**Kick-off: small fixed-wing reconnaissance drone**

An aerial survey contractor wants an unarmed drone to photograph rivers, power lines and forest for regional authorities. Its two-person crews work from vans, far from any airfield, and do their own repairs. We plan 30 aircraft a year.

The aircraft has to:

- carry the contractor's present camera, looking straight down: 0.6 kg with its 35 mm lens, body 127 x 94 x 48 mm, lens 62 mm across and 37 mm long, 1/4-20 socket in the base;
- fly a stored route for 5.5 hours at about 25 m/s;
- weigh 13 kg with the camera but without any fuel, and always less than 25 kg at take-off, the limit of the crews' licence;
- leave the ground within 150 m on a mown track;
- come down on rough pasture with no strip, and fly again the same day;
- stop its propulsion if it loses the control link, and after that, or after the loss of any one power supply, still be able to come down no faster than 6.5 m/s, even fully loaded;
- take 4 g in flight at full load;
- pack into a van with 2.1 m of floor, and be rigged by two people with hand tools;
- let a crew change one damaged wing or tail panel without touching the others;
- stand showers and wet grass.

The works cost should stay below EUR 15,000 without the camera, and all tooling together below EUR 20,000.

We are a small unmanned-aircraft maker with an electronics bench, machining, laminating, woodworking, welding, sheet metal and plastics. Our usual suppliers cast, forge, mould, extrude, print and plate.

---

**What 5.5 hours asks of the power plant**

I take a mean mass of 17 kg, a lift-to-drag ratio of 8 and a propeller efficiency of 0.5. Drag is 170 / 8 = 21 N. At 25 m/s the shaft needs 21 x 25 / 0.5 = 1.05 kW, or 5.8 kWh for the flight.

The lithium packs I can buy hold 59 Wh in 0.395 kg. Electric flight would take 39 kg of them, well past the 25 kg limit. Petrol does it with 5.3 kg, provided the engine burns less than 0.9 kg/kWh.

I choose a bought 50 cc opposed twin of 3.2 kW, which turns a 20 inch propeller directly with 4.4 N m. The surplus power is for take-off.

Design weight is 20 kg with 5.3 kg of fuel. The load cases are 4 g in flight, 5 g as a canopy opens, and 770 N at each wheel on landing.

**Coming down without a strip**

At full weight the stall is near 17 m/s. A rolling landing at that speed on rough pasture needs a pilot and luck, so the aircraft comes down under a parachute. That settles much of the layout:

- The propeller is in front. A pusher would stand where the cords stream aft.
- The canopy lies ahead of the tank, in the full section of the hull, under a lid 240 mm wide.
- The wheels meet the ground first. The bridle's front legs are 685 mm and its rear leg 895 mm, so the aircraft hangs about 10 degrees nose up.

As the canopy opens at 5 g, a front anchor takes 490 N aft, 28 mm above its upper bolt. At that bolt's hole 490 x 28 / 49 mm3 is 280 MPa, in 7075 that yields near 500. The 5 g is assumed: at a steady 25 m/s the open canopy would pull 383 Pa x 7 m2 x 1.5 = 4,020 N, or 20 g. A drop has to measure how far the aircraft slows as it fills; if too little, the slider named below is needed here too.

A 7 m2 canopy with a drag coefficient of 1.5 lowers 14.7 kg at 4.7 m/s, which is 162 J. Each leg swings against an oil strut with a blow-off valve: 1,150 N over 65 mm is 75 J, so 150 J for the pair. Tyres, scrub and tail skid must take the rest. A plain orifice damper would push hard only at first and then run out of stroke.

**Opening the lid every time**

The lid is hinged at its front edge. At 25 m/s the air presses on it, when open, with 383 Pa x 0.056 m2 x 1.2 = 26 N, or 3 N m about the hinge. Two gas springs of 80 N hold it with 8 N m, which is enough up to 25 x √(8 / 3) = 41 m/s. With 4 N m the air would win above 29 m/s, and a dead autopilot can't slow down first. The pilot chute's 40 N coil spring starts it moving.

Shut, each gas spring presses with about 96 N. Its glued lug on the cheek carries 96 x 13 / 1,333 mm3 = 0.9 MPa, and the one on the lid is glued to a wall behind it as well. Each hinge is lifted with 63 N and pushed forward with 78 N, 3 mm above its seat. As its leaf pries, each of the two screws holds (63 x 14 + 78 x 3) / 5 / 2 = 112 N, a shear of 4.5 MPa in the printed pad. A lid left shut for a month in summer heat must show that neither glue nor pads creep.

The latch pin sits 12 mm from its servo's axis, slightly over centre, so the lid's own push keeps it shut without power. That push is about 27 N at the catch, and friction costs the servo less than 0.1 N m of its 1 N m.

A printed ramp shields the latch from the canopy. Two bolts release it for service.

**A wing that fits the van**

A one-piece wing of 2.86 m does not fit on 2.1 m of floor, so it parts at the roots. The chord is 335 mm out to 880 mm from the centre and 207 mm at the tip, which gives 0.89 m2.

A carbon joiner of 29.8 mm, bored 26 mm, slides into 30 mm bores. At 4 g each wing lifts 392 N at about 650 mm:

- at the root, 392 x 514 mm / 1,093 mm3 = 184 MPa in the joiner;
- at the kink, 132 N x 253 mm / 166 mm3 = 201 MPa in the 16 mm outer tube.

Tube with mostly lengthwise fibres bears about 500 MPa, so both hold if the supplier confirms that lay-up. The bonded ribs are less certain. Two pins and two M4 screws hold each wing. The electrical plug, and on the left the pitot coupling too, closes as the wing slides home.

The joiner lies loose between a plywood stop in each wing's main tube. Glued into the left wing, it would come away with it, and the right one would need a prop. As a wing slides off, one of the crew holds the joiner back in the gap at the root.

**A tail clear of the grass**

A level tail at this height would have its tips only 71 mm above the skid's sole. Two panels raised 27 degrees lift the tips 252 mm and need only two servos. The price is yaw stability, since only sin2 27 = 0.21 of the panel area works sideways, or 0.032 m2. Whether that is enough has to be worked out and flown; if not, the panels must grow or stand steeper. Each panel slides on an 8 mm rod and a pin, with one M3 screw.

**Skins at thirty sets a year**

The hull, wings and tail need 13 shaped skins. Hand-laid glass 0.8 mm thick would be a little lighter, about 1.4 kg/m2 against 1.6, but 390 laminates a year cost too many hours for the works price. An injection mould for the 977 mm belly would use up the tooling budget alone.

I therefore form ABS sheet over simple tools: 1.5 mm on the hull, 1.1 mm on the wing, 0.9 mm on the tail. This asks for seams at the widest line, so that each half lifts off its tool. Petrol attacks ABS, so the skins get fuel-proof polyurethane on both sides.

Other families follow the same cost aim:

- Most frames, and the trays and ribs, are laser-cut plywood. Tenons locate the frames in the nose.
- Hatches, rims, tail cone and centre section are printed in PA12, where bosses and ledges need no tooling.
- Hinge spars, ruddervators and the cores of the ailerons are spruce, which holds small wood screws.
- The frames that take the shock struts and the wing's load are 7075 aluminium.

**Fuel at the balance point**

The 7 litre tank lies under the wing, so the balance moves little as it empties, from 31% to 27% of the mean chord by estimate. It is one hollow HDPE moulding, held in three aluminium rings on sponge tape. Its only opening is the neck, and no hose leaves it below the fuel's level.

**Keeping the picture sharp and the glass clean**

The engine stands on rubber grommets and the camera on four foam pads. The silencers lie on top of the cylinders with upright outlets, away from the window in the belly. There are 16 mm between lens and glass.

**Legs**

Front strut and brace are steel tubes welded into one frame that turns on two rod ends. Fixed spring legs would be simpler, but they give the energy back as a bounce. The wheels stand 133 mm ahead of the balance point, so the tail rests on its skid. With the hull level the propeller clears the ground by 98 mm.

**Six small servos**

At 25 m/s and a hinge coefficient of 0.2 an aileron needs 383 Pa x 0.045 m2 x 0.082 m x 0.2 = 0.28 N m. A ruddervator needs 0.08 N m. One type of standard servo, rated 0.35 N m and stalling at 1 N m, serves all four surfaces, the throttle and the latch.

**Supply, cables and hoses**

Two packs each feed their own regulator. Diodes join them into a servo rail and a safe rail, and the safe rail carries only the autopilot with its receivers and the latch. Without pulses the latch opens, the throttle shuts and the kill switch cuts the ignition.

The electronics take 9.3 W and the ignition 5.6 W, which is 82 of 118 Wh in 5.5 hours. The looms run over the tank. Fuel hoses and leads cross the firewall and the frame ahead of the tank in grommets.

**Order of assembly and service**

Frames, tank and boards go into the open bellies. Engine, ramp and packs follow, then tail cone, decks and centre section close the hull. Legs, joiner, wings and tail panels come next, and the packed parachute, hatches and propeller last.

The tank stays in for good, but its stopper, hoses and pickup come out through the filler hatch. The packs' plugs and fuses are reached from below.

**Check against the brief**

- Camera: room, mass and mount met. The 127 mm body passes a 224 mm wide opening, the lens a 64 mm hole, the 0.6 kg is in the estimate below, and a 1/4-20 screw holds the base. Whether the 60 mm window clips the corners of the picture is to be tested.
- 5.5 hours at 25 m/s: to be tested. The main pack alone uses 51 of its 59 Wh.
- 13 kg without fuel: missed, at about 14.5 kg by estimate. I see no cheap way to lose 1.5 kg, so I ask the contractor whether 14.5 kg will do.
- Under 25 kg at take-off: met, at 20 kg.
- 150 m of track: to be tested. Lifting off at 21 m/s needs a mean net thrust of 29 N.
- Landing on pasture and flying again: to be tested with the fuel spent, with little in reserve. Missed with a full tank: the energy is about 300 J, the struts bottom and the legs bend. Each crew therefore gets a spare pair of legs with their struts, which three bolts a side hold; a drop at full weight must show that the hull stays whole. The miss stays open: 300 J asks for 130 mm of strut stroke, twice the present 65 mm, and room for it has to be found.
- Loss of link or of one supply: the circuit provides for both, to be tested. Full-load sink is 5.5 m/s by calculation. The latch servo, its lead and the board are single; a fault there can leave the lid shut, so a second release has to be worked out.
- 4 g: to be tested. The tubes are calculated, the bonds need a proof load.
- Van: met. The longest piece is the hull, 1,850 mm.
- Rigging by hand: met, with six screws.
- Single panels changed: met. With one wing off, the joiner still fills the hull's 272 mm sleeve, and the other wing's weight of about 15 N bears on it with at most 15 x (514 + 272) / 272 = 43 N, at the root.
- Showers and wet grass: to be tested. The hatches have no seals, so the belly and tail are drained. The bare plywood and spruce inside need varnish, which isn't in the model yet.
- Works cost and tooling: neither is costed. Parts, hours, the 13 skins' tools and the tank's mould have to be priced. Formed skins, printed fittings and laser-cut frames serve it.

Two more limits remain. The lid opens up to 41 m/s, but the canopy's pull grows with the square of the speed. At 33 m/s a front anchor reaches 280 x (33 / 25)2 = 490 MPa and is about to yield, so the autopilot slows down to 25 m/s before release. A dead autopilot can't, and a safe release above 33 m/s is missed. A slider that slows the canopy's opening, and anchors, frames and cords for the load that is left, have to be worked out and tried; the model doesn't have them. Chipped paint leaves the ABS open to petrol, so crews must touch it up before refuelling.

design.py (build123d, millimetres) builds the pieces and their assembly, and ends with product, the parts list, where each made piece names the folder of its shop programs. Its other words: bodies: what moves as one, the first standing still; joins: how the copies of a body hold; joints: a tree, each at 0 in the pose drawn; stops: copies that meet at the end of a range; loops: pins that close a linkage; rolls: how it runs on the floor; cables: drawn only; order: each copy with the way it comes from, and how far; show: about six seconds of the product at work; along: threaded on before the wire is fixed; yearly: how many are made in a year; spec: the ratings, loads, sizes and flows of such a product; drives: what moves each axis; tools: tool points with their payload; balances: it walks, flies, swims or balances. Part 1 of 5:

FILE: design.py
"""Petrol V-tail photo drone with a parachute.

Sizes are in the airframe's coordinates: x toward the left wing, y aft from the wing's
leading edge, z up from the crankshaft. STAND sets the airframe on its wheels and skid.
"""

import functools
import math
from collections import defaultdict, namedtuple
from contextlib import contextmanager

from build123d import *


X, Y, Z = Vector(1, 0, 0), Vector(0, 1, 0), Vector(0, 0, 1)
BASE = (Align.CENTER, Align.CENTER, Align.MIN)
SIDES = {1: "Left", -1: "Right"}
BOND = 0.05  # glue line
SEAM, HALF_SEAM = 0.1, 0.09  # glue line at a formed skin's trimmed end, and where two skins meet
SLIP = 0.2  # play in laser-cut and drilled holes
PRINT_PLAY = 0.3  # in printed bores

WALL = 1.5
HULL = [  # y, half width, top, bottom, widest line
    (-340, 132, 73, -76, 0), (655, 132, 73, -76, 0), (740, 127, 72.5, -74, 0), (840, 115, 71, -66, 0),
    (945, 100, 69, -50, 0), (1080, 79, 66.5, -26, 14), (1200, 56, 64, -6, 26), (1222, 50, 62, 0, 28),
    (1234, 42, 56, 5, 29), (1240, 28, 46, 13, 29)]
FLAT = {1: 55 / 132, -1: 0.25}  # share of the width that is flat, on top and below
NOSE, NOSE_R = -322, 10
CENTRE = (-8, 345)  # ends of the centre section
TAPER, CONE, END, LIP = HULL[1][0], HULL[4][0], HULL[-1][0], 11
CROWN = HULL[0][2]

Hatch = namedtuple("Hatch", "front rear half_front half_rear corner")
LID = Hatch(-252, -19, 120, 120, 14)
FILLER_HATCH = Hatch(15, 165, 90, 90, 18)
AVIONICS_HATCH = Hatch(175, 334, 84, 84, 18)
CAMERA_HATCH = Hatch(355, 612, 120, 120, 30)
REAR_HATCH = Hatch(682, 918, 74, 58, 26)
SERVICE_HATCH = Hatch(-139, -73, 56, 56, 14)  # in the belly, under the packs' plugs and fuses
NAIL_NOTCH = (15, 4)  # in the rear edges of the screwed hatches
SPLICE_LAP, STRIP_HALF, LONGERON_T = 13, 8, 4  # under the skins' seams
DRAIN_D, DRAIN_AHEAD = 6, 7  # ahead of each frame round the tank
SIDE_PATCH, SHOULDER_PATCH, LID_PATCH, PATCH_T = (126, 30, 40), (110, 32, 30), (25, 20), 0.5  # x, width, length
PATCH_Y, LID_PATCH_AT = (-272, -45, 385, 630), (35, -75)
TAIL_BAY, COLLAR_FOOT = Hatch(1023, 1122, 44, 44, 4), 22
HATCH_GAP, HATCH_SCREW_X, HATCH_SCREW_IN = 0.6, 54, 11
LEDGE, LEDGE_T, RIM_LAP = 8, 1.6, 10
INSERT_D, INSERT_L, BOSS_D = 4, 6, 10
CORD_NOTCH = (-40, 16)  # in the lid's rear edge: x, width
SWITCH_AT, SWITCH_TILT, SWITCH_Y, SWITCH_HOLE = (130.3, 660, 15), 12.5, (-15, 5), 6.2
BEZEL, BEZEL_FLOOR, SWITCH_SEAT, SWITCH_DEPTH = (68, 24, 4), 1, -1.9, 14

# ---- Frames and trays, as (y of the front face, thickness)
FIREWALL, TANK_FRAME, GEAR_FRAME = (NOSE, 9), (-50, 6), (4, 4)
SPAR_FRAME, CAMERA_FRAME, ANCHOR_FRAME, TAIL_FRAME = (167, 4), (342, 6), (627, 9), (900, 3)
CRADLE_FRAME = (285, SPAR_FRAME[1])  # a second spar frame
TANK_RINGS = (GEAR_FRAME, SPAR_FRAME, CRADLE_FRAME)
TRAY_T, TRAY_HALF, TONGUE_HALF, RAIL_H = 3, 70, 48, 24
UPPER_SILL, LOWER_SILL = 41, -30
CHEEK_X, CHEEK_T, CHEEK_Z, TENON = 78, 6, (-58, -20), 20
FLOOR_Y, FLOOR_TAB_Y, SEAM_LIP = (-243, -99), -160, 14
PLUG_LEAD_AT, SENSOR_AT, IGNITION_HOLE = (100, 8), (0, -42), 26  # through the firewall; the plug caps pass these holes
IGNITION_HOLES = [*((s * PLUG_LEAD_AT[0], PLUG_LEAD_AT[1]) for s in SIDES), SENSOR_AT]
FEED_AT, FEED_X, LEAD_HOLE_D = (-93, -40), -8, 8
LOOM_HOLE, LOOM_BORE, EDGE_TRIM_X, EDGE_TRIM_L = (66, 46, 20), 16, 64, 30

# ---- Fuel tank, 7 litres, with no opening but its neck
TANK_Y, TANK_INSET, TANK_TOP, TANK_CORNER, TANK_EDGE, TANK_WALL = (-37, 335), 12, 33, 20, 10, 2.5
FILLER_Y, NECK_D, NECK_H, BUNG_D, BUNG_SWELL = 50, 36, 14, 22, 24.5
PIPES = {"feed": 7, "fill": 0, "vent": -7}  # x in the stopper
TANK_PAD, TANK_PAD_Z, TANK_BAND = (70, 50), -5, (12, 2.5)  # sponge, squeezed from 10 to 7 and from 4 to 2.5
NIPPLE_D, NIPPLE_BORE, NIPPLE_REACH, CAP_H, PIPE_REACH = 3.6, 2.4, 18, 8, 28  # for 3 mm hose
HULL_NIPPLES, HULL_NIPPLE_Z, HULL_NIPPLE_D = {"vent": -61, "fill": -77}, -40, 6  # y, low on the right side
CLUNK_D, CLUNK_L, CLUNK_Y = 14, 20, 170

# ---- Wing and tail panels: a rounded nose, then a straight wedge that begins at the hinge spar
Panel = namedtuple("Panel", "stations camber thickness spar flap upper lower edge skin")
SPAN, STUB, KINK = 2860, 136, 880
WING = Panel(((STUB + 0.5, 0, 253), (KINK, 0, 253), (SPAN / 2, 128, 253)),  # x, leading edge, hinge line
             camber=0.04, thickness=0.15, spar=15, flap=82, upper=24, lower=5, edge=1.3, skin=1.1)
TAIL = Panel(((126, 976, 1165), (555, 1070, 1140)),
             camber=0, thickness=0.1, spar=13, flap=53, upper=7.3, lower=7.3, edge=1.1, skin=0.9)
WING_Z, INCIDENCE, TAIL_Z, DIHEDRAL = 45, 2, 16, 27
WING_ROOT, WING_TIP = WING.stations[0][0], WING.stations[-1][0]
TAIL_ROOT, TAIL_TIP = TAIL.stations[0][0], TAIL.stations[-1][0]
TAIL_SWEEP = math.degrees(math.atan2(TAIL.stations[0][2] - TAIL.stations[1][2], TAIL_TIP - TAIL_ROOT))
TAIL_NOTCH, TAIL_STUB = 170, TAIL_ROOT - 0.5
HINGE_GAP, END_GAP, BEVEL, NOTCH_R = 0.8, 2, 30, 3
RIB_T, THICK_RIB_T, ROOT_WALL, NOSE_STRIP = 3, 6, 3, 6
SHEATH_T, WINDOW_V, WINDOW_L, WINDOW_R = 0.5, (18, 72), 50, 6  # an aileron's sheathing, and the windows in its core
FIRST_WINDOW, WINDOW_ROW, WINDOW_PITCH, WINDOW_COUNT = 12, 98, 56, 8  # the horn stands between the first and the row
INNER_RIBS, KINK_RIBS, SERVO_RIB, OUTER_RIBS = (215, 380, 545), (710, KINK - RIB_T), 990, (1130, 1280)
TAIL_RIBS = (TAIL_ROOT, TAIL_NOTCH - RIB_T, 300, 430, TAIL_TIP - RIB_T)
MAIN_TUBE, OUTER_TUBE = (100, 12, 32), (160, 9, 16)  # y, z, diameter
JOINER_D, JOINER_BORE, JOINER_L = 29.8, 26, 900  # ground to slide in the 30 mm bores
GUARD_T, GUARD_L = 0.5, 170  # on the sleeve, where the leads cross it
WING_PINS, WING_PIN_D, WING_PIN_X, WING_SCREW_X = ((160, 19.5), (255, 8)), 10, 108, 122
WING_PIN_L = INNER_RIBS[0] + RIB_T - WING_PIN_X
WING_PIN_SEAT, TAIL_PIN_SEAT = 7.5, 5.6  # from the pin's axis to its screw's head
TAIL_ROD_Y, TAIL_PIN_Y, TAIL_ROD_D, TAIL_ROD_X, TAIL_PIN_X, TAIL_SCREW_X = 1050, 1114, 8, 75, 100, 116
WING_LEAD, TAIL_LEAD, PLUG_D, PLUG_L = (184, 10), (1074, 0), 8, 12
TAIL_WEBS, WEB_T, WEB_NOTCH_R = (TAIL_ROD_Y, TAIL_BAY.rear + 3), 3, 6  # across the tail cone: at the rods, and behind the bay
WEB_LEAD_HOLE, WEB_WINDOW = (52, 0, 10), (26, 70, 36)  # x, z, diameter in the first; z, width, height in the second
TAIL_DRAIN_X, TAIL_DRAINS = 10, (*TAIL_WEBS, HULL[6][0])  # beside the skid: ahead of each web, and where the standing cone is lowest
PITOT_X, PITOT_Z, PITOT_D, PITOT_Y, PITOT_HOLDER_Y = 857, 3.6, 4, (-68, 20), 14
AIR_NIPPLE_L = 8  # for 3 mm hose
HOSE_WAY = (50, 10, 22)  # y, z, diameter
TAPE_X = (139, 174)
AERIAL_AT, AERIAL, COAX_HOLE = (104, 182), (25, 25, 4), 3
BLISTER_AT, BLISTER_SIZE, BLISTER_WALL, BLISTER_HOLE = (215, 1111, 3), (37, 42, 19), 1.2, (74, 64)
TAIL_SPAR_ENDS = (0.85, (TAIL_TIP - RIB_T - TAIL_NOTCH) / math.cos(math.radians(TAIL_SWEEP)))
AILERON_HINGES, TAIL_HINGES = (929, 1140, 1351), [TAIL_NOTCH + sum(TAIL_SPAR_ENDS) / 2 + k * 170 for k in (-1, 0, 1)]
LID_HINGES, LID_OPEN = (-41, 41), 100
Hinge = namedtuple("Hinge", "width leaf t knuckle screws")
FLAP_HINGE = Hinge(26, 13, 1.2, 1.7, ((-9, 7.5), (0, 10.5), (9, 7.5)))
TAIL_HINGE = Hinge(18, 11, 1.2, 1.5, ((-5, 8), (5, 8)))
HATCH_HINGE = Hinge(44, 12, 1.2, 1.7, ((-15, 7), (15, 7)))
LID_HINGE = Hinge(24, 14, 1.4, 3, ((-7, 9), (7, 9)))
HINGE_PILOT, HINGE_CLEAR, PILOT_DEPTH = 1.4, 2.2, 7.5
HINGE_BED = 0.2  # of adhesive under the rear hatch's hinge, which takes up the formed deck's spread in thickness

# ---- Servos and linkages
SERVO_L, SERVO_W, SERVO_EARS, SERVO_EAR_T, SERVO_UP, SERVO_DOWN, SERVO_AXIS = 40.4, 20, 54.5, 2.5, 10, 26.7, 10.1
SERVO_MID = SERVO_AXIS - SERVO_L / 2
SERVO_HOLES = [(SERVO_MID + x * 49.5 / 2, y * 10 / 2) for x in (-1, 1) for y in (-1, 1)]  # standard servo, 49.5 x 10
EYELET_TOP, SERVO_PLAY, LEAD_NOTCH, SERVO_PLUG = 3.5, 0.5, (5, 5), (28, 2.6, 8)
SPLINE_D, SPLINE_TOP, COLLAR_TOP = 5.9, 15.4, 11.6
ARM_TOP, ARM_T, LONG_ARM, SHORT_ARM, ARM_SLOT = 16.6, 3, 36, 24, (31, 6)
LINK, BALL_W, LINK_SHANK, PUSHROD_L = 58, 7, 20, 35
HORN_T, HORN_FOOT, HORN_FOOT_T, HORN_SCREW_X = 4, (20, 18), 2, 6.5
WING_SERVO_X, WING_SERVO_Z, TAIL_SERVO_X, TAIL_SERVO_Z = 946, 10, 223, 4.5
BAY, BAY_X, BAY_LEDGE, BAY_SCREW_Y, COVER_T, COVER_GAP, POST_L = (72, 58), -4, 9, 21, 2, 0.4, 9  # a servo's hatch
AILERON_TRAVEL, TAIL_TRAVEL, THROTTLE_TRAVEL, LATCH_TRAVEL = 20, 25, 75, 80
AILERON_DROOP, TAIL_DROOP = {1: -2, -1: 17}, {1: 15, -1: 10}
THROTTLE_AT, LATCH_Z, LATCH_ARM, LATCH_PIN_D, LATCH_PIN_L, CATCH_Y = (4, 20), 46, 12, 6, 10, (-76, -71)
TOE_ANGLE, OVER_CENTRE = 45, 0.35  # the catch's toe reaches so far round the servo's axis, and rises on the way

# ---- The lid's gas springs and the ramp over the latch
GAS_TUBE, GAS_ROD, GAS_EYE, GAS_EYE_T, GAS_END, GAS_BODY, GAS_L = 10, 3, 8, 5.8, 12, 108, 215  # 80 stroke
PIVOT_D, PIVOT_L, LUG = 4, 6, (20, 20, 10)
LID_PIVOT, CHEEK_PIVOT_Z = (-203, 47), -34  # y, z
BOW_Y, BOW = -217, (6, 20)  # the lid's cross rib between the springs
RAMP_Y, RAMP_TOP, RAMP_R, RAMP_RIB_X, CATCH_SLOT = (-98, -84), LATCH_Z + 18, 6, 42, (-8, 34, 11)
RAMP_BOLT, RAMP_SEAT, RAMP_WELL, M3_CLEAR = (47, 55), 3, 6, 3.4  # x, z of two bolts in wells: the ramp comes off to reach the latch

# ---- Engine, silencers and propeller
MOUNTS = [(x * 36, z * 24) for x in (-1, 1) for z in (-1, 1)]
ENGINE_BACK, ENGINE_PLATE_T, HUB_FACE = -374, 10, -531
CYLINDER_Y, BARREL_D, HEAD_X, HEAD_D, CAP_X = {1: -450, -1: -430}, 56, (86, 112), 62, 135
STANDOFF_D, SPOOL_D, GROMMET_D, GROMMET_FLANGE, GROMMET_T, STANDOFF_BORE = 12, 8, 12, 20, 3, 5.5
GROMMET_SQUEEZE = 0.6
PORT_X, PORT_Z, PORT_SCREW, PORT_FLANGE, GASKET_T = 55, 27, 16, (24, 50, 5), 0.5
PORT_SEAT = PORT_Z + 2  # the floor of the flange's sockets
PORT_FACE = PORT_Z - GASKET_T
CAN_D, CAN_WALL, CAN_Z, CAN_Y, CAP_T, CAP_DOME = 44, 1.5, 56, (-38, 72), 1.5, 3
OUTLET_D, OUTLET_Y, OUTLET_TOP, INLET_D, INLET_L, SLEEVE_D = 14, 57, 141, 16, 11, 10
PROP_ANGLE, PROP_HUB_D, PROP_HUB_T, PROP_WASHER_T = 35, 42, 20, 3
PROP_PILOT, PROP_PILOT_L, PROP_BOLT_CIRCLE = 10, 39, 29  # four M5 round a 10 mm pilot
BLADE = [  # radius, chord, thickness, angle
    (14, 28, 16, 15), (35, 29, 13, 24), (65, 38, 9, 25), (100, 44, 6.5, 22), (150, 39, 4.5, 15),
    (200, 30, 3.2, 11.5), (238, 19, 2.2, 10), (254, 7, 1.2, 9)]
SPINNER_D, SPINNER_L, SPINNER_BORE, SPINNER_LAND, SPINNER_TIP_D = 64, 78, 61, 10, 11
SPINNER_ARC, SPINNER_FLOOR, SPINNER_SEAT, SPINNER_SLOT = 100, (30, 58), 73, (34, 24)
BACKPLATE_T, BACKPLATE_RIM = 4, 1.5

# ---- Landing gear
WHEEL_AT, WHEEL_D, WHEEL_W, WHEEL_BORE = Vector(332, -27, -295), 115, 34, 10
BEAM_AT, BEAM_D, BEAM_HALF, BEAM_FLAT, BEAM_FLAT_X = Vector(146, -277, -31), 12, 155, 3.5, 127
BEAM_HOLE = 17  # in the belly
KNEE, LEG_END, LEG_BEND_R = Vector(290, -107, WHEEL_AT.Z), 16, 32
Strut = namedtuple("Strut", "d wall end_d end_l socket")  # its tube, and the tapped end that is welded to it
FRONT_STRUT, BRACE, TUBE_ENTRY = Strut(16, 1, 14, 16, 12), Strut(8, 1, 10, 22, 6), 3
EYE_D, EYE_T, EYE_BALL, EYE_W, EYE_COLLAR, EYE_BORE = 20, 6.4, 12.7, 14, 8, 6  # a rod end M6
ROD_END_L, ROD_END_THREAD, END_MOUTH, END_TAP = 36, 22, 24, 14  # the first and third from its ball's centre
M6_CLEAR = 6.3
SHOCK_D, SHOCK_ROD, SHOCK_NECK, SHOCK_STROKE, SLEEVE = 18, 8, 20, 65, (12, 38)
SHOCK_FOOT, SHOCK_LUG_T = (2, -8, 20), 2  # x, y and z, with x and z from the leg's foot
KEEL_T, KEEL_HALF, KEEL_Z, KEEL_BOLT_Z, KEEL_SLOT = 4, 23, (-98, -46), -56, (54, 6)
REAR_EYE, EAR_R, EAR_TOP = Vector(148, GEAR_FRAME[0] - EYE_W / 2, -12), 11, 30
BRACE_EYE, BRACE_FOOT_Y = Vector(14, TANK_FRAME[0] - KEEL_T - EYE_W / 2, -89), -43
AXLE_D, AXLE_ROOT = 12, 277
AXLE_SHOULDER, AXLE_END = WHEEL_AT.X - WHEEL_W / 2 - 0.3 - AXLE_ROOT, WHEEL_AT.X + WHEEL_W / 2 + 0.3 - AXLE_ROOT
JOURNAL_D, AXLE_TAP = WHEEL_BORE - 0.1, 12
SKID_AT, SKID_R, SKID_T, SKID_FRONT = (1150, 20), 75, 8, 1050

# ---- Parachute anchors and equipment
ANCHOR_W, ANCHOR_T, ANCHOR_EYE, ANCHOR_BOLTS, ANCHOR_SLOT = 16, 5, 6, (-28, -44), (24, 7)
M4_CLEAR = 4.3
FRONT_ANCHOR, REAR_ANCHOR = Vector(82, sum(FIREWALL), 76), Vector(57, sum(ANCHOR_FRAME), 80)
PACK, PACK_Y, STRAP_Y, STRAP_W = (47, 138, 34), -196, (-235, -160), 20
PACK_PLUG, PACK_PLUG_AT, FUSE_HOLDER, FUSE_AT = (10.2, 20, 5.2), (24, -104, -48), (26, 20, 12), (-66, -40)
IGNITION_FUSE_AT = (-38, -24)  # x, z on the tank frame
CHUTE, CHUTE_Y, PILOT_CHUTE, PILOT_CHUTE_Y, LID_RIB = (176, 144, 77), -170, (100, 21), -158, (3, 11.5)
CAMERA, LENS_D, LENS_L, LENS_Y, CAMERA_BASE = (127, 94, 48), 62, 37, 430, 465
WINDOW_D, GLASS_D, GLASS_T, WINDOW_RING_D, GLASS_Z = 60, 70, 2, 80, -71
BRACKET, TRIPOD_Z = (60, 44, 6), 24
CAMERA_PLATE, CAMERA_PAD, CAMERA_PADS = (124, 100), (20, 20, 8), (104, 80)  # the pads bottom before the lens meets the glass
BOARD, BOARD_CORNER, BOARD_Y, BOARD_HOLES, SPACER_L = (100, 68, 1.6), 3, 740, (90, 58), 10
CHANNELS = ("latch", "kill", "right aileron", "right ruddervator", "throttle", "left ruddervator", "left aileron")
HEADER_AT = {name: (12 * (k - 3), 14) for k, name in enumerate(CHANNELS)}  # on the board
INLET_AT, LOOM_AT = {"main": (3, -27), "reserve": (3, -15)}, (0, -5)  # on the board
AUTOPILOT, AUTOPILOT_Y, FOAM_T = (56, 96, 18), 255, 4
IGNITION, IGNITION_Z, KILL_SWITCH, KILL_AT = (60, 26, 24), 49, (24, 36, 9), (-66, -2)
REGULATOR_X = {"main": 31, "reserve": -31}
REGULATOR, REGULATOR_Y, RECEIVER, RECEIVER_Y, GPS_D, GPS_H, GPS_Y = (56, 28, 14), 675, (48, 28, 14), 805, 50, 14, 862

# ---- Places
WING_PLACE = Pos(0, 0, WING_Z) * Rot(-INCIDENCE, 0, 0)
TAIL_PLACE = {s: Pos(0, 0, TAIL_Z) * Rot(0, -s * DIHEDRAL, 0) for s in SIDES}
TRAY_TOP, FLOOR_TOP = LOWER_SILL + TRAY_T, CHEEK_Z[1] + TRAY_T
CAMERA_Z = TRAY_TOP + CAMERA_PAD[2] + TRAY_T
PILOT_CHUTE_Z = CROWN - LID_RIB[1] - PILOT_CHUTE[1]
_run, _rise = SKID_AT[0] - WHEEL_AT.Y, SKID_AT[1] - WHEEL_AT.Z
PITCH = math.atan2(_rise, _run) - math.asin((SKID_R - WHEEL_D / 2) / math.hypot(_run, _rise))
STAND = Pos(0, 0, WHEEL_D / 2 - WHEEL_AT.Z * math.cos(PITCH) + WHEEL_AT.Y * math.sin(PITCH)) * Rot(-math.degrees(PITCH), 0, 0)


def point(place, *p):
    return (place * Pos(Vector(*p))).position


def direction(place, *v):
    return point(place, *v) - place.position


def frame(origin, z_dir, x_dir=None):
    return Location(Plane(origin, x_dir=x_dir, z_dir=z_dir))


def on_side(side, v):
    return Vector(side * v.X, v.Y, v.Z)


def lines(*points):
    return [Edge.make_line(a, b) for a, b in zip(points, points[1:])]


def across(y):
    """The fuselage's cross plane at y; its normal points forward."""
    return Plane.XZ.offset(-y)


# ======================================================================== fuselage lines


def hull_row(y):
    """Half width, top, bottom and widest line at y, on curves that never overshoot the rows."""
    k = max(i for i in range(len(HULL) - 1) if HULL[i][0] <= y)
    step = HULL[k + 1][0] - HULL[k][0]
    t, row = (y - HULL[k][0]) / step, []
    for c in range(1, 5):
        rates = [(b[c] - a[c]) / (b[0] - a[0]) for a, b in zip(HULL, HULL[1:])]
        slopes = [rates[0], *(2 * p * q / (p + q) if p * q > 0 else 0 for p, q in zip(rates, rates[1:])), rates[-1]]
        row.append((1 + 2 * t) * (1 - t) ** 2 * HULL[k][c] + t * t * (3 - 2 * t) * HULL[k + 1][c]
                   + step * t * (1 - t) * ((1 - t) * slopes[k] - t * slopes[k + 1]))
    return row


def arch(y, side, inset=0.0):
    """The upper (1) or lower (-1) half of the section at y: a flat between two quarter ellipses."""
    row, ahead = hull_row(y), hull_row(y - 0.1)
    half, top, bottom, mid = row
    lean = [inset * math.hypot(1, (a - b) / 0.1) for a, b in zip(row, ahead)]
    flat, wide, high = FLAT[side] * half, half - lean[0], top - lean[1] if side > 0 else bottom + lean[2]
    weights = [1, math.sqrt(0.5), 1]
    return [Edge.make_bezier((wide, mid), (wide, high), (flat, high), weights=weights),
            Edge.make_line((flat, high), (-flat, high)),
            Edge.make_bezier((-flat, high), (-wide, high), (-wide, mid), weights=weights)]


def hull_outline(y, inset=0.0):
    return Wire(arch(y, 1, inset) + arch(y, -1, inset))


def along_hull(outline, front, rear):
    """The solid that outline(y) fills: straight up to the taper, lofted behind it."""
    solids = []
    if front < TAPER:
        solids.append(Solid.extrude(Face(across(front) * outline(front)), Y * (min(rear, TAPER) - front)))
    if rear > TAPER:
        start, stop = max(front, TAPER), min(rear, HULL[-4][0])
        count = max(round((stop - start) / 22), 3)
        places = [start + (stop - start) * k / count for k in range(count + 1)]
        places += [stop + (rear - stop) * f for f in (0.3, 0.55, 0.73, 0.86, 0.95, 1) if rear > stop]
        solids.append(Solid.make_loft([across(y) * outline(y) for y in places]))
    return solids[0].fuse(solids[1]) if solids[1:] else solids[0]


def hull(front, rear, inset=0.0):
    return along_hull(lambda y: hull_outline(y, inset), front, rear)


def half_hull(front, rear, side, inset=0.0, skirt=0.0):
    """The solid half above or below the seam; a skirt carries it on past the seam, with draft."""
    def outline(y):
        edges = arch(y, side, inset)
        left, right = edges[0] @ 0, edges[-1] @ 1
        feet = [right + Vector(-0.08, -side) * skirt, left + Vector(0.08, -side) * skirt] if skirt else []
        return Wire(edges + lines(right, *feet, left))
    return along_hull(outline, front, rear)


def half_shell(front, rear, side, outer=0.0, inner=WALL):
    def outline(y):
        a, b = arch(y, side, outer), arch(y, side, inner)
        return Wire(a + b + lines(a[0] @ 0, b[0] @ 0) + lines(a[-1] @ 1, b[-1] @ 1))
    return along_hull(outline, front, rear)


def off_the_seam(shell, side):
    return shell.split(Plane.XY.offset(side * HALF_SEAM), Keep.TOP if side > 0 else Keep.BOTTOM)


def formed_shell(front, rear, side):
    return off_the_seam(half_shell(front + SEAM, rear - SEAM, side), side)


def opening(hatch, grow=0.0, sideways=None):
    """A hatch's outline from above, grown all round or by less at its steep sides."""
    wider = grow if sideways is None else sideways
    front, rear = (hatch.half_front + wider, hatch.front - grow), (hatch.half_rear + wider, hatch.rear + grow)
    with BuildSketch() as outline:
        Polygon(front, rear, (-rear[0], rear[1]), (-front[0], front[1]), align=None)
        fillet(outline.vertices(), max(hatch.corner + grow, 2))
    return outline.sketch


def column(sketch, bottom=5):
    return Solid.extrude(sketch.face().moved(Pos(0, 0, bottom)), Z * 100)


def back_height(y):
    """Height of the fuselage's back, which the wing humps over."""
    if 0 < y < WING.stations[0][2] - WING.spar:
        along = (y - 35 * math.sin(math.radians(INCIDENCE))) / math.cos(math.radians(INCIDENCE))
        return max(CROWN, point(WING_PLACE, 0, along, nose_height(WING, WING.stations[0], 1, max(along, 0))).Z)
    return hull_row(y)[1]


def back_seat(x, y):
    """The place on the fuselage's back at x, y, square to the skin."""
    return frame((x, y, back_height(y)), (0, back_height(y - 0.5) - back_height(y + 0.5), 1), X)


def hatch_screws(hatch):
    if hatch == SERVICE_HATCH:
        return [frame((0, y, HULL[0][3]), -Z, -X) for y in (hatch.front + HATCH_SCREW_IN, hatch.rear - HATCH_SCREW_IN)]
    if hatch == REAR_HATCH:
        return [back_seat(0, hatch.front + HATCH_SCREW_IN)]
    rows = (hatch.front + HATCH_SCREW_IN, hatch.rear - HATCH_SCREW_IN)
    return [back_seat(s * HATCH_SCREW_X, y) for y in rows for s in SIDES]


def hinge_screws(hinge, leaf):
    """Screw heads in the fixed (-1) or moving (1) leaf, about the hinge's axis."""
    return [Pos(x, leaf * y, hinge.t - hinge.knuckle) for x, y in hinge.screws]


def switch_plane():
    return Plane(SWITCH_AT, x_dir=Y, z_dir=X.rotate(Axis.Y, -SWITCH_TILT))


def belly_seat(side, y, z):
    """The place on the belly's side at y, z, square to the skin."""
    half, _, bottom, _ = hull_row(y)
    flat, sine = FLAT[-1] * half, z / bottom
    wide, cosine = half - flat, math.sqrt(1 - sine ** 2)
    return frame((side * (flat + wide * cosine), y, z), (side * cosine / wide, 0, sine / bottom))


def belly_holes():
    """Place and diameter: for the gear beam, the fuel nipples and the drains"""
    return [*((belly_seat(s, BEAM_AT.Y, BEAM_AT.Z - 0.3), BEAM_HOLE) for s in SIDES),
            *((belly_seat(-1, y, HULL_NIPPLE_Z), HULL_NIPPLE_D + SLIP) for y in HULL_NIPPLES.values()),
            *((frame((0, y - DRAIN_AHEAD, HULL[0][3]), -Z), DRAIN_D) for y, _ in (*TANK_RINGS, CAMERA_FRAME))]


LID_AXIS = Vector(0, LID.front + HATCH_GAP / 2, CROWN + LID_HINGE.knuckle + SEAM)
LID_HINGE_PLACES = [Pos(LID_AXIS + X * x) for x in LID_HINGES]
# The gas springs are at full length when the lid is open. Shut, they push it with 1 N m; open, they hold it with 8 N m against 3 N m of air at 25 m/s
GAS_TOP = Vector(CHEEK_X + CHEEK_T + LUG[2] + PIVOT_L / 2, *LID_PIVOT)
_open = LID_AXIS + (GAS_TOP - LID_AXIS).rotate(Axis.X, LID_OPEN)
GAS_FOOT = Vector(GAS_TOP.X, _open.Y + math.sqrt(GAS_L ** 2 - (_open.Z - CHEEK_PIVOT_Z) ** 2), CHEEK_PIVOT_Z)
GAS_TRAVEL = GAS_L - (GAS_TOP - GAS_FOOT).length


def rear_hinge_place():
    return back_seat(0, REAR_HATCH.rear) * Pos(0, 0, HATCH_HINGE.knuckle + HINGE_BED) * Rot(0, 0, 180)


# ======================================================================== wing and tail lines


def wedge(panel, side, behind, inset=0.0):
    """Height of the upper (1) or lower (-1) face so far behind the hinge line."""
    start = panel.upper if side > 0 else panel.lower
    slope = (start - panel.edge) / (panel.spar + panel.flap)
    return side * (start - slope * (behind + panel.spar) - inset * math.hypot(1, slope))


def nose_height(panel, station, side, along):
    """A NACA four-digit section, stretched in height to meet the wedge."""
    _, lead, hinge = station

    def naca(length):
        u = length / (hinge + panel.flap - lead)
        half = 5 * panel.thickness * (0.2969 * u ** 0.5 - 0.126 * u - 0.3516 * u ** 2 + 0.2843 * u ** 3 - 0.1015 * u ** 4)
        return half + side * panel.camber * (1 - ((u - 0.4) / (0.4 if u < 0.4 else 0.6)) ** 2)
    return naca(along) / naca(hinge - panel.spar - lead) * wedge(panel, side, -panel.spar)


def nose_points(panel, station, side, inset):
    _, lead, hinge = station
    length = hinge - panel.spar - lead
    points = [Vector(lead + inset, 0)]
    for k in range(1, 10):
        here, ahead = (Vector(lead + v, nose_height(panel, station, side, v)) for v in (length * (f / 10) ** 2 for f in (k, k - 0.01)))
        points.append(here + (here - ahead).normalized().cross(Z) * side * inset)
    return points + [Vector(lead + length, wedge(panel, side, -panel.spar, inset))]


def between(panel, x):
    """The stations on either side of x, and how far x lies from the first to the second."""
    k = sum(x > station[0] for station in panel.stations[1:-1])
    a, b = panel.stations[k:k + 2]
    return a, b, (x - a[0]) / (b[0] - a[0])


def hinge_line(panel, x):
    a, b, t = between(panel, x)
    return a[2] + (b[2] - a[2]) * t


def contour(panel, x, side, inset, end):
    """One face of the section at x, from the leading edge to end behind the hinge line."""
    a, b, t = between(panel, x)
    points = [p + (q - p) * t for p, q in zip(nose_points(panel, a, side, inset), nose_points(panel, b, side, inset))]
    edges = [Edge.make_spline(points, parameters=list(range(len(points))))]
    if end > -panel.spar:
        edges += lines(points[-1], (hinge_line(panel, x) + end, wedge(panel, side, end, inset)))
    return edges


def foil(panel, x, inset, end):
    upper, lower = (contour(panel, x, side, inset, end) for side in (1, -1))
    return Wire(upper + lines(upper[-1] @ 1, lower[-1] @ 1) + lower)


def along_panel(panel, outline, inner, outer):
    places = [inner, *(s[0] for s in panel.stations[1:-1] if inner < s[0] < outer), outer]
    return Solid.make_loft([Plane.YZ.offset(x) * outline(x) for x in places], ruled=True)


def panel_body(panel, inner, outer, inset=0.0, end=None):
    return along_panel(panel, lambda x: foil(panel, x, inset, panel.flap if end is None else end), inner, outer)


def face_seat(panel, x, y, face, side=1):
    """The place on the upper (1) or lower (-1) face of a panel's nose at x, y, square to the skin."""
    nose = contour(panel, x, face, 0, 0)[0]
    at = nose.find_intersection_points(Axis((y, 0, 0), Y))[0]
    along = nose.tangent_at(at)
    return frame((side * x, y, at.Y), Vector(0, -along.Y, along.X) * face, X)


def aerial_seat(side):
    return WING_PLACE * face_seat(WING, *AERIAL_AT, 1, side)


def panel_skin(panel, side):
    def outline(x):
        a, b = (contour(panel, x, side, inset, panel.flap) for inset in (0, panel.skin))
        return Wire(a + b + lines(a[0] @ 0, b[0] @ 0) + lines(a[-1] @ 1, b[-1] @ 1))
    return off_the_seam(along_panel(panel, outline, panel.stations[0][0], panel.stations[-1][0]), side)


def notch_corners(panel, start):
    """The cut-out for a control surface: behind the trailing edge, at the hinge line, past the tip."""
    past = panel.stations[-1][0] + 20
    return [Vector(start, hinge_line(panel, start) + panel.flap + 20), *(Vector(x, hinge_line(panel, x) - HINGE_GAP) for x in (start, past))]


def notch(panel, start):
    rear, corner, tip = notch_corners(panel, start)
    with BuildSketch() as outline:
        Polygon(rear, corner, tip, (tip.X, rear.Y), align=None)
        fillet(outline.vertices().sort_by_distance(corner)[0], NOTCH_R)
    return column(outline.sketch, -50)


# A control surface: its panel, where it begins, its hinges, its servo's ears and height, its arm, its travel
Surface = namedtuple("Surface", "panel start sweep hinge hinges servo_x servo_z arm travel")
AILERON = Surface(WING, KINK, 0, FLAP_HINGE, AILERON_HINGES, WING_SERVO_X, WING_SERVO_Z, LONG_ARM, AILERON_TRAVEL)
RUDDERVATOR = Surface(TAIL, TAIL_NOTCH, TAIL_SWEEP, TAIL_HINGE, TAIL_HINGES, TAIL_SERVO_X, TAIL_SERVO_Z, SHORT_ARM, TAIL_TRAVEL)


def top_slope(panel):
    return math.degrees(math.atan(wedge(panel, 1, 0) - wedge(panel, 1, 1)))


def axis_height(surface):
    return wedge(surface.panel, 1, 0) + surface.hinge.knuckle / math.cos(math.radians(top_slope(surface.panel))) + BOND


def hinge_frame(surface, side=1):
    """In its panel: on the hinge line at the surface's inner end, level with the chord."""
    return Pos(side * surface.start, hinge_line(surface.panel, surface.start), 0) * Rot(0, 0, -side * surface.sweep)


def hinge_places(surface, side=1):
    """In the hinge frame, each lying on the upper face."""
    return [Pos(side * (x - surface.start), 0, axis_height(surface)) * Rot(-top_slope(surface.panel), 0, 0) for x in surface.hinges]


def servo_hub(surface, side=1):
    """In the hinge frame: the servo's axis at its ears, one link's length from the hinge."""
    ahead = math.sqrt(LINK ** 2 - (axis_height(surface) - surface.servo_z) ** 2)
    return Vector(side * (surface.servo_x - surface.start + ahead * math.sin(math.radians(surface.sweep))), -ahead, surface.servo_z)


def servo_seat(surface, side=1):
    """In its panel: under the servo's ears, with z outward along its axis and x forward."""
    return hinge_frame(surface, side) * frame(servo_hub(surface, side), side * X, -Y)


def bay_place(surface):
    """In its panel: the middle of the servo's hatch."""
    hub = servo_hub(surface)
    return hinge_frame(surface) * Pos(hub.X + BAY_X, hub.Y - SERVO_MID, 0)


def bay_screws(surface, side=1):
    corners = [point(bay_place(surface), x * (BAY[0] - BAY_LEDGE) / 2, y * BAY_SCREW_Y, 0) for x in SIDES for y in SIDES]
    return [face_seat(surface.panel, p.X, p.Y, -1, side) for p in corners]


def above_underside(surface, lift):
    """About the servo: all that lies more than lift above the panel's lower face."""
    def outline(x):
        edges = contour(surface.panel, x, -1, 0, 0)
        nose, tail = edges[0] @ 0, edges[-1] @ 1
        return Wire(edges + lines(tail, (tail.X, 40), (nose.X, 40), nose))
    return along_panel(surface.panel, outline, surface.servo_x - 60, surface.servo_x + 60).moved(Pos(0, 0, lift))


def bevel_foot(panel):
    """How far behind the hinge line the bevel meets the surface's underside."""
    return HINGE_GAP + (wedge(panel, 1, 0) - wedge(panel, -1, 0)) * math.tan(math.radians(BEVEL))


def horn_foot(surface):
    """In the hinge frame, at x = 0: the middle of the horn's foot, with z out of the underside."""
    panel = surface.panel
    behind = bevel_foot(panel) + 1 + HORN_FOOT[1] / 2
    return frame((0, behind, wedge(panel, -1, behind)), (0, wedge(panel, -1, 1) - wedge(panel, -1, 0), -1), X)


def horn_x(surface, side=1):
    return side * (servo_hub(surface).X + ARM_TOP - HORN_T / 2)


def horn_screws(surface):
    return [horn_foot(surface) * Pos(s * HORN_SCREW_X, 4, HORN_FOOT_T) for s in SIDES]


def flap_section(panel, inset=0.0):
    """With inset, the core under the sheathing."""
    foot = bevel_foot(panel)
    return [(HINGE_GAP, wedge(panel, 1, HINGE_GAP, inset)), (HINGE_GAP, wedge(panel, 1, HINGE_GAP) - 1.5),
            *((v, wedge(panel, side, v, inset)) for v, side in ((foot, -1), (panel.flap, -1), (panel.flap, 1)))]


def sheath_plane(face):
    """In the left aileron's hinge frame: the inside of its upper (1) or lower (-1) sheathing, from the front edge, with z up."""
    front = HINGE_GAP if face > 0 else bevel_foot(WING)
    return frame((0, front, wedge(WING, face, front, SHEATH_T)), (0, wedge(WING, face, 0) - wedge(WING, face, 1), 1), X)


def core_windows():
    """Middles along the aileron."""
    return [x + WINDOW_L / 2 for x in (FIRST_WINDOW, *(WINDOW_ROW + k * WINDOW_PITCH for k in range(WINDOW_COUNT)))]


def flap_ends(surface):
    """Along the hinge line, from the hinge frame."""
    return END_GAP, (surface.panel.stations[-1][0] - surface.start) / math.cos(math.radians(surface.sweep))


def flap_pilots(surface):
    """Mouth and depth of each screw's pilot hole in a left-hand surface."""
    hinged = [(h * s * Pos(0, 0, -surface.hinge.t), PILOT_DEPTH) for h in hinge_places(surface) for s in hinge_screws(surface.hinge, 1)]
    return hinged + [(Pos(horn_x(surface), 0, 0) * s * Pos(0, 0, -HORN_FOOT_T), 6.2) for s in horn_screws(surface)]


def spar_section(panel):
    inset = panel.skin + BOND
    return [(v, wedge(panel, side, v, inset)) for v, side in ((-panel.spar, -1), (-HINGE_GAP, -1), (-HINGE_GAP, 1), (-panel.spar, 1))]


def spar_pilots(surface):
    """In the hinge frame: the fixed leaves' screw holes, on top of the skin."""
    return [h * s * Pos(0, 0, -surface.hinge.t) for h in hinge_places(surface) for s in hinge_screws(surface.hinge, -1)]


def leading_edge(panel, x):
    a, b, t = between(panel, x)
    return a[1] + (b[1] - a[1]) * t


def nose_sweep(strip):
    panel, inner, outer = strip
    return math.degrees(math.atan2(leading_edge(panel, outer) - leading_edge(panel, inner), outer - inner))


def nose_frame(strip, side=1):
    """In its panel: on the leading edge at the strip's inner end, with x along it."""
    panel, inner, _ = strip
    return Pos(side * inner, leading_edge(panel, inner), 0) * Rot(0, 0, side * nose_sweep(strip))


def nose_section(strip):
    """Six corners that lie on the inside of both skins at the strip's outer end."""
    panel, _, outer = strip
    inset, squeeze = panel.skin + BOND, math.cos(math.radians(nose_sweep(strip)))

    def corner(side, share):
        behind = inset + share * NOSE_STRIP
        at = contour(panel, outer, side, inset, 0)[0].find_intersection_points(Axis((leading_edge(panel, outer) + behind, 0, 0), Y))[0]
        return behind * squeeze, at.Y
    return [corner(side, share) for side in SIDES for share in (0.04, 0.35, 1)[::side]]


def nose_length(strip):
    return (strip[2] - strip[1]) / math.cos(math.radians(nose_sweep(strip)))


WING_SPAR_ENDS = (0, WING_TIP - THICK_RIB_T - KINK)
# The strips under the leading edges' seams: panel, inner and outer end
INNER_NOSE, OUTER_NOSE = (WING, WING_ROOT + THICK_RIB_T, KINK), (WING, KINK, WING_TIP - THICK_RIB_T)
TAIL_NOSE = (TAIL, TAIL_ROOT + RIB_T, TAIL_TIP - RIB_T)


# ======================================================================== landing gear lines

FRONT_WAY = (KNEE - BEAM_AT).normalized()
BEAM_FACE = FRONT_WAY.cross(X).normalized()  # out of the beam's flats, forward and down
FRONT_EYE = BEAM_AT + BEAM_FACE * (BEAM_FLAT + EYE_W / 2)
STRUT_TOP = FRONT_EYE + FRONT_WAY * (END_MOUTH + FRONT_STRUT.end_l - FRONT_STRUT.socket)
LEG_CORNER = FRONT_EYE + FRONT_WAY * ((KNEE.Z - FRONT_EYE.Z) / FRONT_WAY.Z)
LEG_TURN = FRONT_WAY.get_angle(Y)
LEG_TANGENT = LEG_BEND_R * math.tan(math.radians(LEG_TURN / 2))
BRACE_FOOT, AXLE_FOOT = (Vector(LEG_CORNER.X, y, KNEE.Z) for y in (BRACE_FOOT_Y, WHEEL_AT.Y))
BRACE_WAY = (BRACE_FOOT - BRACE_EYE).normalized()
BRACE_TOP = BRACE_EYE + BRACE_WAY * (END_MOUTH + BRACE.end_l - BRACE.socket)
BRACE_L = round((BRACE_FOOT - BRACE_TOP).length - TUBE_ENTRY)
# Holes in the front strut's foot: middle, the way out, diameter, through both walls
LEG_HOLES = [(BRACE_FOOT, -BRACE_WAY, BRACE.d + SLIP, False), (AXLE_FOOT, X, AXLE_D + SLIP, True)]

# Each leg swings up about the line through its two rod ends, against its shock strut: 115 mm at the wheel, with 770 to 550 N.
LEG_AXIS = Axis(FRONT_EYE, FRONT_EYE - BRACE_EYE)
SHOCK_EYE = Vector(LEG_CORNER.X + SHOCK_FOOT[0], SHOCK_FOOT[1], KNEE.Z + SHOCK_FOOT[2])
SHOCK_L = (SHOCK_EYE - REAR_EYE).length
SHOCK_BODY = SHOCK_L - SLEEVE[1] - SHOCK_STROKE  # from its upper eye to the tube's end
LEG_SWING = max(a / 20 for a in range(700) if (Vertex(SHOCK_EYE).rotate(LEG_AXIS, a / 20).center() - REAR_EYE).length > SHOCK_L - SHOCK_STROKE)


# ======================================================================== fuselage


def slot(place, length, width):
    with BuildSketch() as outline:
        with Locations(place):
            SlotOverall(length, width)
    return outline.sketch


def camera_window():
    with BuildSketch() as window:
        with Locations((0, LENS_Y)):
            Circle(WINDOW_D / 2)
    return window.sketch


def keel_slot():
    return slot((0, TANK_FRAME[0] - KEEL_T / 2), *KEEL_SLOT)


def anchor_slots(anchor):
    return [slot((s * anchor.X, anchor.Y + ANCHOR_T / 2), *ANCHOR_SLOT) for s in SIDES]


def make_belly():
    with BuildPart() as belly:
        add(formed_shell(NOSE, TAPER, -1))
        add([column(cut, -100) for cut in (camera_window(), keel_slot(), opening(SERVICE_HATCH))], mode=Mode.SUBTRACT)
        for place, d in belly_holes():
            with Locations(place):
                Cylinder(d / 2, 12, mode=Mode.SUBTRACT)
    return belly.part


def make_boom_belly():
    return formed_shell(TAPER, CONE, -1)


def lid_screw_holes(leaf):
    return [h * s * Pos(0, 0, -LID_HINGE.t) for h in LID_HINGE_PLACES for s in hinge_screws(LID_HINGE, leaf)]


def rear_screw_holes(leaf):
    return [rear_hinge_place() * s * Pos(0, 0, -HATCH_HINGE.t) for s in hinge_screws(HATCH_HINGE, leaf)]


def switch_holes():
    return [Location(switch_plane()) * Pos(y, 0, 0) for y in SWITCH_Y]


def make_fore_deck():
    with BuildPart() as deck:
        add(formed_shell(NOSE, CENTRE[0], 1))
        add([column(cut) for cut in (opening(LID), *anchor_slots(FRONT_ANCHOR))], mode=Mode.SUBTRACT)
        with Locations(*lid_screw_holes(-1)):
            Cylinder(HINGE_CLEAR / 2, 6, mode=Mode.SUBTRACT)
    return deck.part


def make_rear_deck():
    with BuildPart() as deck:
        add(formed_shell(CENTRE[1], TAPER, 1))
        add([column(cut) for cut in (opening(CAMERA_HATCH), *anchor_slots(REAR_ANCHOR))], mode=Mode.SUBTRACT)
        with Locations(switch_holes()[0]):
            Cylinder(SWITCH_HOLE / 2, 8, mode=Mode.SUBTRACT)
    return deck.part


def make_boom_deck():
    with BuildPart() as deck:
        add(formed_shell(TAPER, CONE, 1))
        add(column(opening(REAR_HATCH)), mode=Mode.SUBTRACT)
        with Locations(*rear_screw_holes(-1)):
            Cylinder(HINGE_CLEAR / 2, 6, mode=Mode.SUBTRACT)
        with Locations(switch_holes()[1]):
            Cylinder(SWITCH_HOLE / 2, 8, mode=Mode.SUBTRACT)
    return deck.part


def make_boom_splice():
    """A ring under the boom's joint, with a strip under each of its side seams"""
    front, rear = sum(ANCHOR_FRAME), TAIL_FRAME[0]
    with BuildPart() as kept:
        with Locations((0, TAPER, 0)):
            Box(300, 2 * SPLICE_LAP, 200)
        with Locations((0, (front + rear) / 2, 0)):
            Box(300, rear - front, 2 * STRIP_HALF)
        with Locations(*switch_holes()):
            Box(14, 9, 30, mode=Mode.SUBTRACT)
    with BuildPart() as splice:
        add(hull(front - 5, rear + 5, WALL + BOND))
        add(hull(front - 6, rear + 6, WALL + BOND + LEDGE_T), mode=Mode.SUBTRACT)
        add(kept.part, mode=Mode.INTERSECT)
    return splice.part


def longeron_section():
    """Outward and up: its face follows the skins on both sides of their seam."""
    def reach(z):
        return arch(0, -1, WALL + BOND)[0].find_intersection_points(Axis((0, -abs(z), 0), X))[0].X
    face = [(reach(z), z) for z in (STRIP_HALF * k / 3 for k in (-3, -1, 1, 3))]
    return [*face, *((face[1][0] - LONGERON_T, z) for z in (STRIP_HALF, -STRIP_HALF))]


FORE_LONGERON, REAR_LONGERON = (sum(FIREWALL), TANK_FRAME[0]), (sum(CAMERA_FRAME), ANCHOR_FRAME[0])


def longeron(ends):
    with BuildPart() as strip:  # along x
        with BuildSketch(Plane.YZ):
            Polygon(*longeron_section(), align=None)
        extrude(amount=(ends[1] - ends[0]) / 2, both=True)
    return strip.part


def make_fore_longeron():
    return longeron(FORE_LONGERON)


def make_rear_longeron():
    return longeron(REAR_LONGERON)


def make_nose_ring():
    front = NOSE - NOSE_R
    with BuildPart() as ring:
        turns = [math.radians(a) for a in range(0, 76, 15)]
        add(Solid.make_loft([across(NOSE - NOSE_R * math.sin(a)) * hull_outline(NOSE, NOSE_R * (1 - math.cos(a))) for a in turns]))
        add(hull(front - 1, NOSE + 1, NOSE_R), mode=Mode.SUBTRACT)
    return ring.part


@functools.cache
def centre_body(inset=0.0):
    """The fuselage's upper half with the wing passing through it; with inset, the room in it."""
    reach, past = (STUB - ROOT_WALL, 1) if inset else (STUB, 0)
    back = half_hull(CENTRE[0] - past, CENTRE[1] + past, 1, inset, skirt=past)
    wing = Face(Plane.YZ.offset(-reach) * foil(WING, WING_ROOT, inset, WING.flap - 9 * inset))
    return back.fuse(Solid.extrude(wing, X * 2 * reach).moved(WING_PLACE))


def insert_bosses(hatch):
    """Bosses under a hatch's screws, each tied to the ledge"""
    with BuildPart() as bosses:
        for seat in hatch_screws(hatch):
            outward = 1 if seat.position.Y > (hatch.front + hatch.rear) / 2 else -1
            with BuildSketch(Plane(seat).offset(-WALL - 0.15)):
                with Locations((0, outward * 3)):
                    SlotOverall(BOSS_D + 6, BOSS_D, rotation=90)
            extrude(amount=-INSERT_L - 2)
    return bosses.part


def insert_holes(hatch):
    return [Solid.make_cylinder(INSERT_D / 2, 14, Plane(seat).offset(-13)) for seat in hatch_screws(hatch)]


def nail_notch(hatch, depth):
    """Lets a fingernail under a hatch's rear edge"""
    with BuildSketch() as outline:
        with Locations((0, hatch.rear - depth)):
            RectangleRounded(NAIL_NOTCH[0], 2 * depth, 2)
    return column(outline.sketch, 45)


def seam_lip(front, rear):
    """Laps inside the belly on both sides, and hands the wing's lift on to it"""
    with BuildPart() as lip:
        with BuildSketch(across(front)):
            add(Face(hull_outline(front, WALL + BOND)))
            add(Face(hull_outline(front, WALL / 2)).split(Plane.XZ.offset(-1), Keep.BOTTOM))
            add(Face(hull_outline(front, 2 * WALL + BOND)), mode=Mode.SUBTRACT)
            Rectangle(2 * STUB, 2 * SEAM_LIP, mode=Mode.INTERSECT)
        extrude(amount=rear - front, dir=Y)
    return lip.part

def make_centre_section():
    hatches = (FILLER_HATCH, AVIONICS_HATCH)
    root_planes = [Plane(WING_PLACE * frame((s * STUB, 0, 0), -s * X, Y)) for s in SIDES]
    with BuildPart() as room:
        add(centre_body(WALL))
        around = Hatch(FILLER_HATCH.front, AVIONICS_HATCH.rear, *FILLER_HATCH[2:])
        add(column(opening(around, 6), 45) - centre_body(WALL + LEDGE_T), mode=Mode.SUBTRACT)
        with Locations(WING_PLACE):  # sockets for the sleeve, the pins and the plugs
            for s in SIDES:
                with Locations((s * (STUB - 8), *MAIN_TUBE[:2])):
                    Cylinder(MAIN_TUBE[2] / 2 + 3, 16, rotation=(0, 90, 0), mode=Mode.SUBTRACT)
                with Locations((s * (STUB - PLUG_L / 2), *WING_LEAD)):
                    Cylinder(PLUG_D / 2 + 2, PLUG_L, rotation=(0, 90, 0), mode=Mode.SUBTRACT)
                if s > 0:
                    with Locations((STUB - PLUG_L / 2, *HOSE_WAY[:2])):
                        Cylinder(PLUG_D / 2 + 2, PLUG_L, rotation=(0, 90, 0), mode=Mode.SUBTRACT)
                with Locations(*[(s * (STUB + WING_PIN_X + 4) / 2, y, z + 4) for y, z in WING_PINS]):
                    Box(STUB - WING_PIN_X - 4, WING_PIN_D + 6, WING_PIN_D + 14, mode=Mode.SUBTRACT)
    with BuildPart() as section:
        add(centre_body())
        add(room.part, mode=Mode.SUBTRACT)
        for hatch in hatches:
            add(column(opening(hatch), 45) - centre_body(WALL + 0.1), mode=Mode.SUBTRACT)
            add([column(opening(hatch, -LEDGE), 45), nail_notch(hatch, LEDGE)], mode=Mode.SUBTRACT)
            add(insert_bosses(hatch))
            add(insert_holes(hatch), mode=Mode.SUBTRACT)
        add([seam_lip(sum(a) + 2, b[0] - 2) for a, b in zip(TANK_RINGS, (*TANK_RINGS[1:], CAMERA_FRAME))])
        with Locations(*[aerial_seat(s) for s in SIDES]):
            Cylinder(COAX_HOLE / 2, 8, mode=Mode.SUBTRACT)
        bores = [(*MAIN_TUBE[:2], MAIN_TUBE[2] + PRINT_PLAY, 18), (*WING_LEAD, PLUG_D + PRINT_PLAY, PLUG_L + 2)]
        bores += [(y, z, WING_PIN_D + PRINT_PLAY, STUB - WING_PIN_X + 1) for y, z in WING_PINS]
        for s, root in zip(SIDES, root_planes):
            for y, z, d, depth in bores + [(*HOSE_WAY[:2], PLUG_D + PRINT_PLAY, PLUG_L + 2)] * (s > 0):
                with Locations(Location(root) * Pos(y, -s * z, 0)):
                    Cylinder(d / 2, depth, align=BASE, mode=Mode.SUBTRACT)
                    Cone(d / 2 + 0.6, d / 2, 0.6, align=BASE, mode=Mode.SUBTRACT)
            with Locations(*[WING_PLACE * Pos(s * WING_SCREW_X, y, z + WING_PIN_SEAT) for y, z in WING_PINS]):
                Cylinder(3.8, 10, align=BASE, mode=Mode.SUBTRACT)
                Cylinder(2.2, 2 * WING_PIN_SEAT, mode=Mode.SUBTRACT)
        with Locations((0, sum(GEAR_FRAME) - GEAR_FRAME[1] / 2, 0)):  # slots for the gear frame's ears
            Box(300, GEAR_FRAME[1] + 2 * SLIP, 2 * EAR_TOP + 2, mode=Mode.SUBTRACT)
    return section.part


def tail_stub(side, inner, outer, inset=0.0):
    stub = panel_body(TAIL, inner, outer, inset, TAIL.flap - 14 * inset)
    return (stub if side > 0 else stub.mirror(Plane.YZ)).moved(TAIL_PLACE[side])


def tail_webs():
    """They carry the panels' bending from one root to the other, and back the skid"""
    blank = (3 * TAIL_ROOT, 3 * CROWN)
    with BuildPart() as webs:
        with BuildSketch(across(TAIL_WEBS[0])):
            Rectangle(*blank)
            with Locations((0, COLLAR_FOOT - WEB_NOTCH_R)):
                RectangleRounded(2 * TAIL_BAY.half_front, blank[1], WEB_NOTCH_R, align=(Align.CENTER, Align.MIN), mode=Mode.SUBTRACT)
            with Locations(*[(s * WEB_LEAD_HOLE[0], WEB_LEAD_HOLE[1]) for s in SIDES]):
                Circle(WEB_LEAD_HOLE[2] / 2, mode=Mode.SUBTRACT)
        with BuildSketch(across(TAIL_WEBS[1])):
            Rectangle(*blank)
            with Locations((0, WEB_WINDOW[0])):
                SlotOverall(*WEB_WINDOW[1:], mode=Mode.SUBTRACT)
        extrude(amount=WEB_T / 2, both=True)
    return webs.part
